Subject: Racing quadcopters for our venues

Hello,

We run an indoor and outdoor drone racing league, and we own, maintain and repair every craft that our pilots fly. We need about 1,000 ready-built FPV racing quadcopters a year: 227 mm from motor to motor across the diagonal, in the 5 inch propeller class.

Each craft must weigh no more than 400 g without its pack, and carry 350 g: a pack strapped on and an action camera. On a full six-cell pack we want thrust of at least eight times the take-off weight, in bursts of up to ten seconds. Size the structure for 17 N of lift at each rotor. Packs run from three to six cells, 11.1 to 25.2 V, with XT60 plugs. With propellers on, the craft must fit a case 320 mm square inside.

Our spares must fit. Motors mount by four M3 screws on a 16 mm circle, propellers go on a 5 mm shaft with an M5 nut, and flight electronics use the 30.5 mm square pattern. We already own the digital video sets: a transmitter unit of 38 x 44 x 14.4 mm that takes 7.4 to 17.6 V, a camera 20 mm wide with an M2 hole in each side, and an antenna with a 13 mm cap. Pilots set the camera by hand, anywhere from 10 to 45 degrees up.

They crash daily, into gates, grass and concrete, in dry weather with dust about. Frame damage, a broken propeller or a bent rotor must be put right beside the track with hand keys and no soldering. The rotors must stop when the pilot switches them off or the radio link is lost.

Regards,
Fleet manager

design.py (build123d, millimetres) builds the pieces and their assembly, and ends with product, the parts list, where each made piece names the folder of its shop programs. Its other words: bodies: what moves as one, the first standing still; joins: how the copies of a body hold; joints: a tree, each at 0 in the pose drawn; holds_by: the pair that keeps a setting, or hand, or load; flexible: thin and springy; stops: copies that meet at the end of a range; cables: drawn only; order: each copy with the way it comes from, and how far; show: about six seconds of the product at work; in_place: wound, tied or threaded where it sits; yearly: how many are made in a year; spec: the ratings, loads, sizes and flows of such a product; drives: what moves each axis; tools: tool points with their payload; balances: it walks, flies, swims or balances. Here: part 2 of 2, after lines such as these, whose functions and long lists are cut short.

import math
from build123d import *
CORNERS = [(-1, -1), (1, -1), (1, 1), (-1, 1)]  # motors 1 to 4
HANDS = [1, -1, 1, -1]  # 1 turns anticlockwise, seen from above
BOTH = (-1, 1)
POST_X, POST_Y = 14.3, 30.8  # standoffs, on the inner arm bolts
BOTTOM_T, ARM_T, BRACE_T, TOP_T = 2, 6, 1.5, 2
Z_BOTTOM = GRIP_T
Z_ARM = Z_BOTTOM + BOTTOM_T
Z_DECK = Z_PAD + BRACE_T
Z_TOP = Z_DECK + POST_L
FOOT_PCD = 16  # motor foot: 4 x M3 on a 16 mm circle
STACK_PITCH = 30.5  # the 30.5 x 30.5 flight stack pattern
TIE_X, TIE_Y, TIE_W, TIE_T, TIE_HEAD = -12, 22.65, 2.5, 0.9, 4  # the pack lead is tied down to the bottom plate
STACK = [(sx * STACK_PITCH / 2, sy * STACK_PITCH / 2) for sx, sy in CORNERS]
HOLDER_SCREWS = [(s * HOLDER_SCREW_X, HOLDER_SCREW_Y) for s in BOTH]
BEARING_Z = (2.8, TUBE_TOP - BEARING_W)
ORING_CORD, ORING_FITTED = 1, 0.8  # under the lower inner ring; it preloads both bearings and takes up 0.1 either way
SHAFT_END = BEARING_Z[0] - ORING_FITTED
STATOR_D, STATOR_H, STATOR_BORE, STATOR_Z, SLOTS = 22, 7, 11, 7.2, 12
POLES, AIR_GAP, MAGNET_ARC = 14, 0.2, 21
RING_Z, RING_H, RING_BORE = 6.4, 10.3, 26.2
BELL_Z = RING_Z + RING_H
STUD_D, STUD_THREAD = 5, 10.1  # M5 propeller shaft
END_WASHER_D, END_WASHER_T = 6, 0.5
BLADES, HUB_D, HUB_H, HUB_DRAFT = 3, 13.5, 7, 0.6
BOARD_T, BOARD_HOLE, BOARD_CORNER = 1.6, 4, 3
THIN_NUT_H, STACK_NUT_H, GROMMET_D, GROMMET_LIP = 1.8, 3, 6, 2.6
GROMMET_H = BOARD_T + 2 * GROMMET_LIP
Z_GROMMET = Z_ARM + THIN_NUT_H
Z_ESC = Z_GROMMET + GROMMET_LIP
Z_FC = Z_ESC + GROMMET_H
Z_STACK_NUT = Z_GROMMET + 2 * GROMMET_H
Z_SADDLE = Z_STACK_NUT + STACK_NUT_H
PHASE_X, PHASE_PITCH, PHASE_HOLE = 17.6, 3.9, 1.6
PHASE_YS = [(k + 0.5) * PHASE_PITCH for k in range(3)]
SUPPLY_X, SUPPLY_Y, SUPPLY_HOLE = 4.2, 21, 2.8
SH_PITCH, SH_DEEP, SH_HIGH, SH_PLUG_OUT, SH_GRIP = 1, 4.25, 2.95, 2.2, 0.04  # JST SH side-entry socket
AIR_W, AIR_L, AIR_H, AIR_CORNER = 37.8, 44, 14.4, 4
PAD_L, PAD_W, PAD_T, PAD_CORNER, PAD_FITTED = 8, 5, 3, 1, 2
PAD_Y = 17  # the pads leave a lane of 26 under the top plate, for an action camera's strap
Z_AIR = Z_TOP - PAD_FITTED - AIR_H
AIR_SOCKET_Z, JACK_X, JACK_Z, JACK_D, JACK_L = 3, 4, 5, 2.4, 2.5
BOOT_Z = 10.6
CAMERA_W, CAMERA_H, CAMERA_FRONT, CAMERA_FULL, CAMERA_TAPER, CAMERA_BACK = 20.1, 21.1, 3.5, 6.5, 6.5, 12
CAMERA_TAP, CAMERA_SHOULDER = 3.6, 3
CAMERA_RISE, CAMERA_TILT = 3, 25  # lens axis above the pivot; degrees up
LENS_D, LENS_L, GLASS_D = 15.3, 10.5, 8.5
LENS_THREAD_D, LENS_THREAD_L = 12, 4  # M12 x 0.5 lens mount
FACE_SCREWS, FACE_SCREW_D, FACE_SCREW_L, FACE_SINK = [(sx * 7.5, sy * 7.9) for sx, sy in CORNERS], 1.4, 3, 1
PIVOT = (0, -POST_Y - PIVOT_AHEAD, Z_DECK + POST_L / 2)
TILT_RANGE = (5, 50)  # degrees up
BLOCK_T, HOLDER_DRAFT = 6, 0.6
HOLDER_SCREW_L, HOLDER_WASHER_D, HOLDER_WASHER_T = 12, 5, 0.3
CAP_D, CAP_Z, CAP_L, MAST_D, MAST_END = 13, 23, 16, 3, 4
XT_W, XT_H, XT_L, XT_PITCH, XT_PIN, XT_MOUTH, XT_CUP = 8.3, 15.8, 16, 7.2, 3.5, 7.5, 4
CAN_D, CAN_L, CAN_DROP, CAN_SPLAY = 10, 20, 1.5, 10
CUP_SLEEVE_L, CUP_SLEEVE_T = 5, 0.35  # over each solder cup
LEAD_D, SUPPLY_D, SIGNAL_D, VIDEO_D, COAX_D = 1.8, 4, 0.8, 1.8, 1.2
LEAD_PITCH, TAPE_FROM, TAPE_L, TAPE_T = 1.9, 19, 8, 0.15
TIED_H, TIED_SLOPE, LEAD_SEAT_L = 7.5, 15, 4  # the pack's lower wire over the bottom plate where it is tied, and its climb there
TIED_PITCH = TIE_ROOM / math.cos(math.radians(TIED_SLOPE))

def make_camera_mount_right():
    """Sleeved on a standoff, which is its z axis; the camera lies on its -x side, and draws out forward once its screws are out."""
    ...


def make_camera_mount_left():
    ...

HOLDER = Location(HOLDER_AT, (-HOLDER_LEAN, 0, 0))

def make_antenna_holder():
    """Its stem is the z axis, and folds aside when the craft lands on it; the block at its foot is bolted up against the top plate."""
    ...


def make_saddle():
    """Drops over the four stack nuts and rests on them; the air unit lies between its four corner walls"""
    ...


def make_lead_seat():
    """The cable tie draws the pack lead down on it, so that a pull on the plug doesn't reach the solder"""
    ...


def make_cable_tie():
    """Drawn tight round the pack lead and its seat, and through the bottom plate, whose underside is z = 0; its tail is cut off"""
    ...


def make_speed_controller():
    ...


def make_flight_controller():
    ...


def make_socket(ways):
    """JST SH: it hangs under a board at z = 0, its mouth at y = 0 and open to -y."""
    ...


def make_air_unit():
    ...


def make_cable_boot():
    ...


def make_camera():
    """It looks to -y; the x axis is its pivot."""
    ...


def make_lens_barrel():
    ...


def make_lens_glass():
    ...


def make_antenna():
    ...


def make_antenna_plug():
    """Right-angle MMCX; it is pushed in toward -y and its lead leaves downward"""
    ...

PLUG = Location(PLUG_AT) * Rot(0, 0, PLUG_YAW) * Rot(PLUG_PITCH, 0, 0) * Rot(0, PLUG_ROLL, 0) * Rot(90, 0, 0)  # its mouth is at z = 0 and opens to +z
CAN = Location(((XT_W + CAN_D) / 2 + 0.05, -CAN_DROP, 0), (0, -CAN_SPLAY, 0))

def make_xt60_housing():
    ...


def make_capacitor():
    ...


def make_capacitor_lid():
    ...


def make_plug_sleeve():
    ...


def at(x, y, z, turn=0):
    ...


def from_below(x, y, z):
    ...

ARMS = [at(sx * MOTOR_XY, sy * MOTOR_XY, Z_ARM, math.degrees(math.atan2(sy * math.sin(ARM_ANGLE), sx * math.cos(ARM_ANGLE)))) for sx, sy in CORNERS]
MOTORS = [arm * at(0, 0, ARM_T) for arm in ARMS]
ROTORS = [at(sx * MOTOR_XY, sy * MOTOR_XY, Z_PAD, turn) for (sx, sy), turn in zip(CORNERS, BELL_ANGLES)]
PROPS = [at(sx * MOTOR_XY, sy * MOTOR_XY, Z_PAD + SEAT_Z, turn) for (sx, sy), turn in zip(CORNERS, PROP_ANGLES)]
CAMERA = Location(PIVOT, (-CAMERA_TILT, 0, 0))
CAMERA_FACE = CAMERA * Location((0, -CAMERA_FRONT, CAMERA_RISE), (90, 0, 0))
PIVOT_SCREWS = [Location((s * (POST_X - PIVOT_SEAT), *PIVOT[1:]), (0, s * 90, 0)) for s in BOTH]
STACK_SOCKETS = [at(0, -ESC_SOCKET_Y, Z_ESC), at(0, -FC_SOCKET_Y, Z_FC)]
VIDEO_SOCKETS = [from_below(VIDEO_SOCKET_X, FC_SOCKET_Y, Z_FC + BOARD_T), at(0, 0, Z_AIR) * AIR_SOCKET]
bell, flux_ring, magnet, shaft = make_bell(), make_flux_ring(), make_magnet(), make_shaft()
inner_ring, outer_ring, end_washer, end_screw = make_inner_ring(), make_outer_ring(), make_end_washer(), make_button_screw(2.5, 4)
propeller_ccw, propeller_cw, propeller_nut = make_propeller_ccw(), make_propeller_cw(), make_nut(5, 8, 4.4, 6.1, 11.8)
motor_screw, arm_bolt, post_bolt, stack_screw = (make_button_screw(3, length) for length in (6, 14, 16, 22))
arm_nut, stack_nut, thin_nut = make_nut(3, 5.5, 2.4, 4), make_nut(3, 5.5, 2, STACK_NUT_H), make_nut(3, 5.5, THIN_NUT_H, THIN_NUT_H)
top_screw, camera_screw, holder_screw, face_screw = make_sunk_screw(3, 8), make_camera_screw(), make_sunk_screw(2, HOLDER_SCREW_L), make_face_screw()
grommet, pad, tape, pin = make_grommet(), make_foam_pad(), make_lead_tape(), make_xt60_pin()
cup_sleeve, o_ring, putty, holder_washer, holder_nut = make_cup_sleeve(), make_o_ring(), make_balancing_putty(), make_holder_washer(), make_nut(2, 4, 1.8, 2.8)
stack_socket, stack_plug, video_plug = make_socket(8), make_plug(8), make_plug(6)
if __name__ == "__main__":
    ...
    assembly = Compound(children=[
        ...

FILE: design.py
        *[place * at(0, 0, z) * outer_ring for place in MOTORS for z in BEARING_Z],  # Bearing outer ring
        *[place * at(0, 0, z) * inner_ring for place in ROTORS for z in BEARING_Z],  # Bearing inner ring
        *[place * shaft for place in ROTORS],  # Shaft
        *[place * at(0, 0, BELL_Z) * bell for place in ROTORS],  # Bell
        *[place * at(0, 0, RING_Z) * flux_ring for place in ROTORS],  # Flux ring
        *[place * at(0, 0, STATOR_Z, k * 360 / POLES) * magnet for place in ROTORS for k in range(POLES)],  # Magnet
        *[place * at(0, 0, STATOR_Z) * putty for place in ROTORS],  # Balancing putty
        *[place * at(0, 0, SHAFT_END + ORING_FITTED / 2) * o_ring for place in ROTORS],  # O-ring
        *[place * at(0, 0, SHAFT_END - END_WASHER_T) * end_washer for place in ROTORS],  # End washer
        *[place * from_below(0, 0, SHAFT_END - END_WASHER_T) * end_screw for place in ROTORS],  # End screw
        *[place * propeller_ccw for place in PROPS[0::2]],  # Propeller CCW
        *[place * propeller_cw for place in PROPS[1::2]],  # Propeller CW
        *[place * at(0, 0, HUB_H) * propeller_nut for place in PROPS],  # Propeller nut
        *[place * at(-TAPE_FROM, 0, 0) * tape for place in ARMS],  # Lead tape
        *[from_below(x, y, Z_BOTTOM) * stack_screw for x, y in STACK],  # Stack screw
        *[at(x, y, Z_ARM) * thin_nut for x, y in STACK],  # Thin nut
        *[at(x, y, Z_GROMMET + k * GROMMET_H) * grommet for k in range(2) for x, y in STACK],  # Grommet
        at(0, 0, Z_ESC) * make_speed_controller(),  # Speed controller-1
        at(0, 0, Z_FC) * make_flight_controller(),  # Flight controller-1
        *[place * stack_socket for place in STACK_SOCKETS],  # Stack socket
        *[place * stack_plug for place in STACK_SOCKETS],  # Stack plug
        VIDEO_SOCKETS[0] * make_socket(6),  # Video socket-1
        *[place * video_plug for place in VIDEO_SOCKETS],  # Video plug
        *[at(x, y, Z_STACK_NUT) * stack_nut for x, y in STACK],  # Stack nut
        at(0, 0, Z_SADDLE) * make_saddle(),  # Saddle-1
        *[at(0, s * PAD_Y, Z_TOP - PAD_T, 90) * pad for s in BOTH],  # Foam pad
        at(0, 0, Z_AIR) * make_air_unit(),  # Air unit-1
        at(0, -AIR_L / 2, Z_AIR + BOOT_Z) * make_cable_boot(),  # Cable boot-1
        at(-POST_X, -POST_Y, Z_DECK) * make_camera_mount_left(),  # Camera mount left-1
        at(POST_X, -POST_Y, Z_DECK) * make_camera_mount_right(),  # Camera mount right-1
        CAMERA * make_camera(),  # Camera-1
        CAMERA_FACE * make_lens_barrel(),  # Lens barrel-1
        CAMERA_FACE * at(0, 0, LENS_L - 1.5) * make_lens_glass(),  # Lens glass-1
        *[CAMERA_FACE * at(x, y, -FACE_SINK, 45) * face_screw for x, y in FACE_SCREWS],  # Camera face screw
        *[place * camera_screw for place in PIVOT_SCREWS],  # Camera screw
        HOLDER * make_antenna_holder(),  # Antenna holder-1
        *[at(x, y, Z_TOP + TOP_T) * holder_screw for x, y in HOLDER_SCREWS],  # Holder screw
        *[from_below(x, y, Z_TOP - BLOCK_T) * holder_washer for x, y in HOLDER_SCREWS],  # Holder washer
        *[from_below(x, y, Z_TOP - BLOCK_T - HOLDER_WASHER_T) * holder_nut for x, y in HOLDER_SCREWS],  # Holder nut
        HOLDER * at(0, 0, CAP_Z) * make_antenna(),  # Antenna-1
        at(JACK_X, AIR_L / 2, Z_AIR + JACK_Z) * make_antenna_plug(),  # Antenna plug-1
        PLUG * make_xt60_housing(),  # Battery plug-1
        *[PLUG * at(0, s * XT_PITCH / 2, 0) * pin for s in BOTH],  # Battery plug pin
        PLUG * CAN * make_capacitor(),  # Capacitor-1
        PLUG * CAN * at(0, 0, -0.6) * make_capacitor_lid(),  # Capacitor lid-1
        PLUG * make_plug_sleeve(),  # Plug sleeve-1
        *[PLUG * at(0, s * XT_PITCH / 2, -XT_L - CUP_SLEEVE_L) * cup_sleeve for s in BOTH],  # Cup sleeve
        at(TIE_X, TIE_Y, Z_ARM) * make_lead_seat(),  # Lead seat-1
        at(TIE_X, TIE_Y, Z_BOTTOM) * make_cable_tie(),  # Cable tie-1
    ])

# ---------------------------------------------------------------- leads

def cable(d, finish, points, headings=None, end_on="frame"):
    """A lead through points; where headings gives no direction for a point's number, it heads from neighbour to neighbour."""
    points = [Vector(p) for p in points]
    ways = [((b - a).normalized() + (c - b).normalized()) for a, b, c in zip(points, points[1:], points[2:])]
    ways = [points[1] - points[0], *ways, points[-1] - points[-2]]
    for k, way in (headings or {}).items():
        ways[k] = Vector(way)
    bodies = ["frame"] * (len(points) - 1) + [end_on]
    return {"d": d, "finish": finish, "through": [[body, list(p), list(way.normalized())] for body, p, way in zip(bodies, points, ways)]}


def point(place, x, y, z):
    return (place * Location((x, y, z))).position


# Where each motor's three leads run beside the stack: x and y from the middle, and the height over the bottom plate
BESIDE_FRONT = [[(22.2, 21.6, 2.7), (22.6, 13, 4.7), (21.2, 6.8, 7)], [(20.9, 23.2, 4.1), (20.8, 15.9, 5.8), (20.5, 10.6, 7.1)], [(20.3, 25.6, 5.4), (18.9, 20.3, 6.9), (19.3, 14.6, 7.5)]]
BESIDE_REAR = [[(22.4, 20, 7.4), (21.9, 12, 7.4), (20.5, 6, 7.3)], [(20.9, 21.6, 8.5), (20.2, 15, 8.8), (19.8, 10, 8.2)], [(20.2, 24.5, 7.3), (19.2, 18.9, 7), (19.2, 14.1, 7.1)]]
OVER_PACK_LEAD = [[(23.7, 19.9, 11.9), (22.2, 12, 9.3), (20.5, 6, 7.6)], [(22.4, 21.3, 12.4), (20.5, 14.9, 10.7), (19.8, 10, 8.5)], [(21.3, 24, 12.7), (19.6, 17.9, 10.7), (19.3, 13.8, 8.3)]]


def motor_lead(motor, k):
    """From the winding along the top of the arm, over its inner side, and to a pad on top of the speed controller; k = 0 lies nearest the waist."""
    sx, sy = CORNERS[motor]
    across, lying = (k - 1) * LEAD_PITCH, ARM_T + LEAD_D / 2 + 0.05
    on_arm = [(-8.2, across, ARM_T + 4.1), (-16, across, lying + 0.5), (-TAPE_FROM - 2, across, lying),
              (-TAPE_FROM - TAPE_L + 1, across, lying), (-TAPE_FROM - TAPE_L - 3, across - 0.2, lying + 0.1)]
    if sy < 0:
        on_arm += [(-39, across - 2.9, lying + 0.8), (-49, across - 5.3, lying), (-59, 0.8 * across - 6.8, 4.6 + 0.6 * across), (-72, 0.8 * across - 7.2, 3.2 + 0.6 * across)]
        beside = BESIDE_FRONT[k]
    elif sx > 0:
        on_arm += [(-45, across - 2.8, lying + 0.5), (-60, across - 7.4, lying - 0.6), (-72, across - 8.8, lying - 0.4)]
        beside = BESIDE_REAR[k]
    else:
        on_arm += [(-45, across - 2.8, lying + 0.5), (-60, across - 7.8, lying), (-72, across - 9.6, lying + 2.9)]
        beside = OVER_PACK_LEAD[k]
    points = [point(ARMS[motor], s, sx * sy * o, z) for s, o, z in on_arm]
    points += [(sx * x, sy * y, Z_ARM + z) for x, y, z in beside] + [(sx * (PHASE_X + 0.6), sy * PHASE_YS[k], Z_ESC + BOARD_T + LEAD_D / 2)]
    return cable(LEAD_D, "black rubber", points)


def harness(sockets, slack, colours):
    """Wires side by side from one plug to the other, from pin 1 on; slack: their way between, as (out, up) from the first plug."""
    wires = []
    for k, colour in enumerate(colours):
        a, b = (point(socket, ((len(colours) - 1) / 2 - k) * SH_PITCH, -SH_PLUG_OUT, -SH_HIGH / 2) for socket in sockets)
        out = Vector(0, math.copysign(1, a.Y), 0)
        wires.append(cable(SIGNAL_D, colour + " rubber", [a, *[a + out * far + Vector(0, 0, up) for far, up in slack], b], {0: out, -1: -out}))
    return wires


CUPS = [point(PLUG, 0, s * XT_PITCH / 2, -XT_L - XT_CUP + 1) for s in (1, -1)]  # plus, minus
CAN_LEGS = [point(PLUG * CAN, 0, s * 2.5, -CAN_L) for s in (1, -1)]
ON_TAB = Z_ESC + BOARD_T + SUPPLY_D / 2
BEHIND_PLUG = PLUG.position - point(PLUG, 0, 0, 1)
TIED = [(TIE_X, TIE_Y, Z_ARM + TIED_H + k * TIED_PITCH) for k in (1, 0)]  # plus lies over minus
CLIMB = (math.cos(math.radians(TIED_SLOPE)), 0, math.sin(math.radians(TIED_SLOPE)))
LOOP_END = point(CAMERA, 2.7, CAMERA_FULL + CAMERA_TAPER - CAMERA_FRONT + 1, CAMERA_RISE)
LOOP_TOP = Vector(2.7, -AIR_L / 2 - 1.1, Z_AIR + BOOT_Z)
LOOP = [(LOOP_TOP + LOOP_END) / 2 + (LOOP_TOP - LOOP_END) / 2 * math.cos(t * math.pi / 4) + Vector(4 + (LOOP_TOP - LOOP_END).length / 2 * math.sin(t * math.pi / 4), 0, 0)
        for t in range(5)]
COAX_LOOP = [(0.5, 33, 26.5), (1.2, 32.6, 19.5), (2.5, 38, 14.6), (4, 44.7, 17.6), (5.5, 44.5, 24.8), (6, 38.4, 26.1), (5.6, 32.9, 22.4), (4.6, 28.1, 20.4), (4.1, 25, 21.8)]
CABLES = [
    *[motor_lead(motor, k) for motor in range(4) for k in range(3)],
    cable(SUPPLY_D, "#a0222c rubber", [CUPS[0], (-34.9, 19.1, 11.5), (-28.2, 23.5, 12.1), TIED[0], (-4.9, 22.8, 17.2), (SUPPLY_X + 1, SUPPLY_Y + 1, ON_TAB)], {0: BEHIND_PLUG, 3: CLIMB}),
    cable(SUPPLY_D, "black rubber", [CUPS[1], (-35.9, 18.4, 4.9), (-26.6, 23.5, 7.5), TIED[1], (-SUPPLY_X, SUPPLY_Y + 1, ON_TAB)], {0: BEHIND_PLUG, 3: CLIMB, -1: (1, -0.15, -0.15)}),
    *[cable(0.9, "black rubber", [leg, (leg + cup) / 2 + BEHIND_PLUG * 5.5, cup], {0: BEHIND_PLUG, -1: -BEHIND_PLUG}) for leg, cup in zip(CAN_LEGS, CUPS)],  # the capacitor's sleeved legs
    *harness(STACK_SOCKETS, [(3.6, 0.4), (7.1, 3.5), (6.6, 6.8), (3.3, 7.9)], ["red", "black", "yellow", "green", "white", "white", "white", "white"]),
    *harness(VIDEO_SOCKETS, [(4.3, 1.6), (9.1, 4.5), (8, 8.9)], ["red", "black", "white", "grey", "brown", "yellow"]),
    cable(VIDEO_D, "black rubber", [LOOP_TOP, *LOOP, LOOP_END], {0: (1, 0, 0), 1: (1, 0, 0), -2: (-1, 0, 0), -1: (-1, 0, 0)}, "camera"),
    cable(COAX_D, "black rubber", [point(HOLDER, 0, 0, -MAST_END), *COAX_LOOP, (JACK_X, AIR_L / 2 + 1.8, Z_AIR + JACK_Z - 5)],
          {0: HOLDER.position - point(HOLDER, 0, 0, 1), -1: (0, 0, 1)}),
]

# ---------------------------------------------------------------- product

UP, DOWN = [0, 0, 1], [0, 0, -1]
FOUR = range(1, 5)
PROP_NAMES = ["Propeller CCW-1", "Propeller CW-1", "Propeller CCW-2", "Propeller CW-2"]
CAMERA_UNIT = ["Camera-1", "Lens barrel-1", "Lens glass-1", *[f"Camera face screw-{n}" for n in FOUR]]
STATOR = "wound stator 2207, 12 slots, 1960 KV, 25.2 V 40 A"
DIGITAL_CAMERA = "digital FPV camera 20 x 21 mm, 150 degree lens"
AIR_UNIT = "digital FPV air unit 5.8 GHz with receiver, 7.4 to 17.6 V 8 W"
XT60 = "XT60 plug with pins, 60 A"
CAPACITOR = "electrolytic capacitor 470 uF 35 V, low ESR, 10 x 20"
FRAME = {"material": "aluminium 7075-T6", "finish": "#4a4a51 anodised"}
SOFT = {"material": "TPU", "finish": "#c8202e plastic"}
PRINTED = {"material": "PA12", "finish": "black plastic"}


def copies(name, count=4, first=1):
    return [f"{name}-{n}" for n in range(first, first + count)]


def of_motor(name, n, each):
    return copies(name, each, (n - 1) * each + 1)


def thread(male, d, pitch, start, end):
    return {"male": male, "d": d, "pitch": pitch, "from": list(start), "to": list(end)}


def put(names, way=UP, travel=40):
    return {"put": names, "from": list(way), "travel": travel}


def motor_steps(n):
    low, high = zip(of_motor("Bearing outer ring", n, 2), of_motor("Bearing inner ring", n, 2))
    return [
        {"group": f"rotor {n}", "steps": [{"put": [f"Bell-{n}"]}, put([f"Shaft-{n}"], DOWN), put([f"Flux ring-{n}"], DOWN), put(of_motor("Magnet", n, POLES), DOWN),
                                          put([f"Balancing putty-{n}"], DOWN)]},
        {"group": f"motor {n}", "steps": [{"put": [f"Motor base-{n}"]}, put(list(low), DOWN), put(list(high)), put([f"Stator core-{n}", f"Stator winding-{n}"]),
                                          put([f"@rotor {n}"]), put([f"O-ring-{n}"], DOWN), put([f"End washer-{n}"], DOWN), put([f"End screw-{n}"], DOWN)]},
        put([f"@motor {n}"]), put(of_motor("Motor screw", n, 4), DOWN)]


HOLDER_AXIS = list(point(HOLDER, 0, 0, 1) - HOLDER.position)

product = {
    "name": "FPV racing quadcopter, 5 inch, 227 mm",
    "yearly": 1000,
    "pieces": {
        "Bottom plate": {"folder": "bottom_plate", **FRAME},
        "Arm": {"folder": "arm", **FRAME},
        "Brace": {"folder": "brace", **FRAME},
        "Top plate": {"folder": "top_plate", **FRAME},
        "Standoff": {"folder": "standoff", "material": "aluminium 6061-T6", "finish": "black anodised"},
        "Motor base": {"folder": "motor_base", "material": "aluminium 7075-T6", "finish": "#5a5d66 anodised"},
        "Bell": {"folder": "bell", "material": "aluminium 7075-T6", "finish": "#5a5d66 anodised"},
        "Flux ring": {"folder": "flux_ring", "material": "mild steel S235", "finish": "#8d929c paint"},
        "Shaft": {"folder": "shaft", "material": "stainless steel 420", "finish": "stainless steel"},
        "Propeller CCW": {"folder": "propeller_ccw", "material": "PC", "finish": "#85858f plastic"},
        "Propeller CW": {"folder": "propeller_cw", "material": "PC", "finish": "#85858f plastic"},
        "Camera mount left": {"folder": "camera_mount_left", **SOFT},
        "Camera mount right": {"folder": "camera_mount_right", **SOFT},
        "Antenna holder": {"folder": "antenna_holder", **SOFT},
        "Saddle": {"folder": "saddle", **PRINTED},
        "Lead seat": {"folder": "lead_seat", **PRINTED},
        "Grip pad": {"folder": "grip_pad", "material": "rubber CR", "finish": "black rubber"},
        "Foam pad": {"folder": "foam_pad", "material": "foam", "finish": "dark grey foam"},
        "Speed controller": {"folder": "speed_controller", "material": "FR4", "finish": "black plastic"},
        "Flight controller": {"folder": "flight_controller", "material": "FR4", "finish": "black plastic"},
        "Stator core": {"bought": STATOR, "material": "electrical steel", "finish": "#3d4a42 paint", "grams": 7.5},
        "Stator winding": {"bought": STATOR, "material": "copper", "finish": "copper", "grams": 5.5},
        "Magnet": {"bought": "arc magnet N52SH, 4.4 x 7 x 1.9", "material": "neodymium", "finish": "nickel", "grams": 0.44},
        "Bearing outer ring": {"bought": "BEARING 684"},
        "Bearing inner ring": {"bought": "BEARING 684"},
        "Balancing putty": {"bought": "epoxy balancing putty", "material": "resin", "finish": "blue plastic", "grams": 0.01},
        "O-ring": {"bought": "ORING 4x1"},  # NBR, 50 Shore A
        "End washer": {"bought": "brass washer 2.6 x 6 x 0.5", "material": "brass", "finish": "brass", "grams": 0.1},
        "End screw": {"bought": "ISO7380 M2.5x4"},
        "Propeller nut": {"bought": "flanged nylon-insert lock nut M5", "material": "aluminium", "finish": "#77757c anodised", "grams": 0.7,
                          "threads": [thread(False, 5, 0.8, (0, 0, 0), (0, 0, 6.1))]},
        "Motor screw": {"bought": "ISO7380 M3x6", "finish": "blackened steel"},
        "Arm bolt": {"bought": "ISO7380 M3x14", "finish": "blackened steel"},
        "Standoff bolt": {"bought": "ISO7380 M3x16", "finish": "blackened steel"},
        "Stack screw": {"bought": "ISO7380 M3x22", "finish": "blackened steel"},
        "Arm nut": {"bought": "ISO10511 M3"},
        "Thin nut": {"bought": "thin hexagon nut M3, 1.8 high", "material": "steel", "finish": "zinc steel", "grams": 0.27,
                     "threads": [thread(False, 3, 0.5, (0, 0, 0), (0, 0, THIN_NUT_H))]},
        "Stack nut": {"bought": "low nylon-insert lock nut M3, 3 high", "material": "steel", "finish": "zinc steel", "grams": 0.35, "threads": [thread(False, 3, 0.5, (0, 0, 0), (0, 0, STACK_NUT_H))]},
        "Top screw": {"bought": "countersunk socket screw DIN 7991 M3x8", "material": "steel", "finish": "#55565c steel", "grams": 0.5,
                      "threads": [thread(True, 3, 0.5, (0, 0, -1.5), (0, 0, -8))]},
        "Camera screw": {"bought": "socket cap screw M2x6 with a nylon thread lock patch", "material": "steel", "finish": "blackened steel", "grams": 0.27,
                         "threads": [thread(True, 2, 0.4, (0, 0, 0), (0, 0, -6))]},
        "Holder screw": {"bought": "countersunk socket screw DIN 7991 M2x12", "material": "steel", "finish": "blackened steel", "grams": 0.28,
                         "threads": [thread(True, 2, 0.4, (0, 0, -1), (0, 0, -HOLDER_SCREW_L))]},
        "Holder washer": {"bought": "ISO7089 M2"},
        "Holder nut": {"bought": "nylon-insert lock nut M2", "material": "steel", "finish": "zinc steel", "grams": 0.17, "threads": [thread(False, 2, 0.4, (0, 0, 0), (0, 0, 2.8))]},
        "Grommet": {"bought": "silicone flight stack grommet M3, for a 4 mm hole", "material": "silicone", "finish": "blue rubber", "grams": 0.13},
        "Lead tape": {"bought": "clear adhesive tape, 8 wide", "material": "PET", "finish": "clear", "grams": 0.045, "flexible": True},
        "Stack socket": {"bought": "JST SH socket SM08B-SRSS-TB, 8 ways", "material": "PA6", "finish": "ivory plastic", "grams": 0.15},
        "Stack plug": {"bought": "JST SH plug SHR-08V-S, 8 ways", "material": "PA6", "finish": "white plastic", "grams": 0.1},
        "Video socket": {"bought": "JST SH socket SM06B-SRSS-TB, 6 ways", "material": "PA6", "finish": "ivory plastic", "grams": 0.12},
        "Video plug": {"bought": "JST SH plug SHR-06V-S, 6 ways", "material": "PA6", "finish": "white plastic", "grams": 0.08},
        "Air unit": {"bought": AIR_UNIT, "material": "aluminium", "finish": "#b4b6be paint", "grams": 37},
        "Cable boot": {"bought": AIR_UNIT, "material": "PVC", "finish": "black plastic", "grams": 0.1},
        "Camera": {"bought": DIGITAL_CAMERA, "material": "aluminium", "finish": "#dcdcde paint", "grams": 5,
                   "threads": [thread(False, 2, 0.4, (s * CAMERA_W / 2, 0, 0), (s * (CAMERA_W / 2 - CAMERA_TAP), 0, 0)) for s in BOTH]
                   + [thread(False, LENS_THREAD_D, 0.5, *[(0, deep - CAMERA_FRONT, CAMERA_RISE) for deep in (0, LENS_THREAD_L)])]
                   + [thread(False, FACE_SCREW_D, 0.3, *[(x, deep - CAMERA_FRONT, CAMERA_RISE + z) for deep in (FACE_SINK, FACE_SINK + FACE_SCREW_L)]) for x, z in FACE_SCREWS]},
        "Lens barrel": {"bought": DIGITAL_CAMERA, "material": "aluminium", "finish": "#6c6e78 anodised", "grams": 2.6,
                        "threads": [thread(True, LENS_THREAD_D, 0.5, (0, 0, 0), (0, 0, -LENS_THREAD_L))]},
        "Lens glass": {"bought": DIGITAL_CAMERA, "material": "glass", "finish": "#16161e plastic", "grams": 0.4},
        "Camera face screw": {"bought": DIGITAL_CAMERA, "material": "steel", "finish": "nickel", "grams": 0.06,
                              "threads": [thread(True, FACE_SCREW_D, 0.3, (0, 0, 0), (0, 0, -FACE_SCREW_L))]},
        "Antenna": {"bought": "5.8 GHz circular antenna with coaxial lead", "material": "PC", "finish": "#2a2a32 plastic", "grams": 3},
        "Antenna plug": {"bought": "right-angle MMCX plug", "material": "brass", "finish": "gold", "grams": 0.5},
        "Battery plug": {"bought": XT60, "material": "PA6", "finish": "#f0a028 plastic", "grams": 1.4},
        "Battery plug pin": {"bought": XT60, "material": "brass", "finish": "gold", "grams": 1},
        "Capacitor": {"bought": CAPACITOR, "material": "aluminium", "finish": "#26262e plastic", "grams": 2.4},
        "Capacitor lid": {"bought": CAPACITOR, "material": "aluminium", "finish": "aluminium", "grams": 0.1},
        "Plug sleeve": {"bought": "clear adhesive-lined heat-shrink sleeve, 20 mm", "material": "PET", "finish": "clear", "grams": 0.3, "flexible": True},
        "Cup sleeve": {"bought": "adhesive-lined heat-shrink sleeve, 6 mm", "material": "PET", "finish": "black plastic", "grams": 0.03, "flexible": True},
        "Cable tie": {"bought": "cable tie 2.5 x 100", "material": "PA6", "finish": "black plastic", "grams": 0.12, "flexible": True},
    },
    "bodies": {
        "frame": ["Bottom plate-1"],
        **{f"rotor {n}": [*[f"{name}-{n}" for name in ("Shaft", "Bell", "Flux ring", "Balancing putty", "O-ring", "End washer", "End screw", "Propeller nut")], PROP_NAMES[n - 1],
                          *of_motor("Magnet", n, POLES), *of_motor("Bearing inner ring", n, 2)] for n in FOUR},
        "camera": CAMERA_UNIT + copies("Camera screw", 2),
    },
    "joins": [
        *[[f"Stator core-{n}", f"Motor base-{n}", "glue"] for n in FOUR],
        *[[outer, f"Motor base-{n}", "press"] for n in FOUR for outer in of_motor("Bearing outer ring", n, 2)],
        *[[f"Shaft-{n}", f"Bell-{n}", "press"] for n in FOUR],
        *[[f"Bell-{n}", f"Flux ring-{n}", how] for n in FOUR for how in ("press", "glue")],
        *[[magnet, f"Flux ring-{n}", "glue"] for n in FOUR for magnet in of_motor("Magnet", n, POLES)],
        *[[f"Balancing putty-{n}", f"Flux ring-{n}", "glue"] for n in FOUR],
        *[[f"Lead tape-{n}", f"Arm-{n}", "glue"] for n in FOUR],
        ["Stack socket-1", "Speed controller-1", "solder"], ["Stack socket-2", "Flight controller-1", "solder"], ["Video socket-1", "Flight controller-1", "solder"],
        ["Stack plug-1", "Stack socket-1", "press"], ["Stack plug-2", "Stack socket-2", "press"], ["Video plug-1", "Video socket-1", "press"],
        ["Video plug-2", "Air unit-1", "press"], ["Antenna plug-1", "Air unit-1", "press"],
        *[[pad, "Top plate-1", "glue"] for pad in copies("Foam pad", 2)], ["Grip pad-1", "Bottom plate-1", "glue"],
        ["Camera mount left-1", "Standoff-1", "press"], ["Camera mount right-1", "Standoff-2", "press"], ["Antenna-1", "Antenna holder-1", "press"],
        ["Lens glass-1", "Lens barrel-1", "glue"], ["Plug sleeve-1", "Battery plug-1", "glue"], ["Plug sleeve-1", "Capacitor-1", "glue"],
        *[[f"Cup sleeve-{n}", f"Battery plug pin-{n}", "glue"] for n in (1, 2)], ["Cable tie-1", "Bottom plate-1", "tie"], ["Cable tie-1", "Lead seat-1", "tie"],
        *[[f"{screw}-{n}", f"{nut}-{n}", "glue"] for n in FOUR for screw, nut in (("End screw", "Shaft"), ("Standoff bolt", "Standoff"), ("Top screw", "Standoff"), ("Stack screw", "Thin nut"))],
        *[[screw, f"Motor base-{n}", "glue"] for n in FOUR for screw in of_motor("Motor screw", n, 4)],
    ],
    "joints": [
        *[{"name": f"rotor {n}", "type": "hinge", "on": "frame", "moves": f"rotor {n}", "at": list(ROTORS[n - 1].position), "axis": [0, 0, HANDS[n - 1]]} for n in FOUR],
        {"name": "camera tilt", "type": "hinge", "on": "frame", "moves": "camera", "at": list(PIVOT), "axis": [-1, 0, 0], "range": [tilt - CAMERA_TILT for tilt in TILT_RANGE],
         "holds_by": ["Camera screw-2", "Camera mount right-1"]},  # the screw on the left does the same
    ],
    "stops": [{"joint": "camera tilt", "at": tilt - CAMERA_TILT, "between": ["Camera-1", "Saddle-1"]} for tilt in TILT_RANGE],
    # 1960 rpm/V gives 0.0049 N m an ampere: 20 A steady, 40 A at full throttle; at 31,000 rpm a propeller takes 0.18 N m and lifts 16 N.
    "drives": [{"joint": f"rotor {n}", "by": [f"Stator core-{n}", f"Flux ring-{n}"], "rated": 0.1, "peak": 0.19, "speed": 186000, "brake": False} for n in FOUR],
    "tools": [{"on": "Bottom plate-1", "at": [0, 0, Z_BOTTOM], "payload_kg": 0.35}],
    "balances": True,
    # Pack rail, 11.1 to 25.2 V, 60 A steady and 160 A for ten seconds: XT60 and its capacitor, 12 AWG silicone pair, two 6 W shunts, the speed controller's four bridges.
    # From cold, that burst leaves the pair under 170 C. The bridges have 40 V, 1.8 milliohm transistors behind gate resistors; a suppressor holds surges under 35 V.
    # It has no fuse; the flight controller measures the pack's voltage and current and warns the pilot.
    # Motors: each has three 20 AWG leads from its bridge, 40 A; the back EMF on them tells the rotor's place, and the bridge brakes it.
    # 8 V 0.3 A (gate drivers) and from it 3.3 V 0.08 A (motor processors): converter and regulator on the speed controller.
    # Eight-wire harness: pack voltage (1 A), ground, current signal, telemetry and the four throttle signals.
    # 5 V 0.5 A, and from it 3.3 V 0.2 A (processor, gyroscope, barometer, log memory): converter and regulator on the flight controller.
    # The converter and the USB socket each feed that rail through a diode, so that neither feeds the other; a TVS array at the socket guards its data lines and its supply.
    # 9 V 1 A from the flight controller: six-wire harness to the air unit, with its serial link and the pilot's commands.
    # The air unit feeds the camera by the round cable and the antenna by the coaxial lead.
    # Stop: the radio's arming switch, or loss of its signal, shuts all four bridges; pulling the XT60 cuts every rail.
    "cables": CABLES,
    "order": [
        {"put": ["Bottom plate-1"]}, put(copies("Stack screw"), DOWN), put(copies("Thin nut")),
        put(copies("Arm")), put(copies("Brace", 2)), put(copies("Arm bolt"), DOWN), put(copies("Arm nut")), put(copies("Standoff bolt"), DOWN), put(copies("Standoff")),
        *[step for n in FOUR for step in motor_steps(n)],
        {"group": "speed controller", "steps": [{"put": ["Speed controller-1"]}, put(["Stack socket-1"], DOWN), put(copies("Grommet")), put(["Stack plug-1"], (0, -1, 0))]},
        put(["@speed controller"]), {"put": copies("Lead tape"), "in_place": "wound"},  # all fourteen leads are soldered from above
        {"group": "battery lead", "steps": [{"put": ["Battery plug-1", *copies("Battery plug pin", 2)]}, put(["Capacitor-1", "Capacitor lid-1"], (1, 0, 0)),
                                            put(copies("Cup sleeve", 2), BEHIND_PLUG), put(["Plug sleeve-1"], -BEHIND_PLUG)]},
        put(["Lead seat-1"]), put(["@battery lead"]), {"put": ["Cable tie-1"], "in_place": "tied"},
        {"group": "flight controller", "steps": [{"put": ["Flight controller-1"]}, put(["Stack socket-2"], DOWN), put(["Video socket-1"]), put(copies("Grommet", 4, 5)),
                                                 put(["Video plug-1"], (0, 1, 0))]},  # once the board is seated, the pack lead lies behind this plug
        put(["@flight controller"]), put(copies("Stack nut")), put(["Stack plug-2"], (0, -1, 0)), put(["Saddle-1"]),
        {"group": "camera", "steps": [{"put": CAMERA_UNIT}, put(["Camera mount left-1"], (-1, 0, 0)), put(["Camera mount right-1"], (1, 0, 0)),
                                      put(["Camera screw-1"], (-1, 0, 0)), put(["Camera screw-2"], (1, 0, 0))]},
        put(["@camera"]), put(["Air unit-1", "Cable boot-1"]), put(["Video plug-2"], (0, 1, 0)),
        {"group": "lid", "steps": [{"put": ["Top plate-1"]}, put(["Antenna holder-1"], (0, 1, 0)), put(copies("Holder screw", 2)), put(copies("Holder washer", 2), DOWN),
                                   put(copies("Holder nut", 2), DOWN), put(["Antenna-1"], HOLDER_AXIS, 50), put(copies("Foam pad", 2), DOWN)]},
        put(["Antenna plug-1"], (0, 1, 0)), put(["@lid"]), put(copies("Top screw")), put(["Grip pad-1"], DOWN), put(PROP_NAMES), put(copies("Propeller nut")),
    ],
    "show": [
        {"move": {"camera tilt": -15}, "seconds": 0.6}, {"move": {"camera tilt": 15}, "seconds": 0.8},
        {"move": {f"rotor {n}": 360 for n in FOUR}, "seconds": 1.2},
        {"move": {f"rotor {n}": 1800 for n in FOUR}, "seconds": 1.4, "steady": True},
        {"move": {"rotor 1": 2520, "rotor 2": 2520, "rotor 3": 3240, "rotor 4": 3240}, "seconds": 1, "steady": True},
        {"move": {"rotor 1": 3960, "rotor 2": 3240, "rotor 3": 4680, "rotor 4": 3960}, "seconds": 1, "steady": True},  # yaw
    ],
    "spec": {"grams": 382, "volts": 25.2, "mates": [["Motor base-1", f"PCD {FOOT_PCD}"], ["Flight controller-1", f"holes {STACK_PITCH}"], ["Shaft-1", f"M{STUD_D}"]],
             "loads": [{"on": f"Shaft-{n}", "newtons": 17, "way": UP} for n in FOUR]},  # full thrust
}
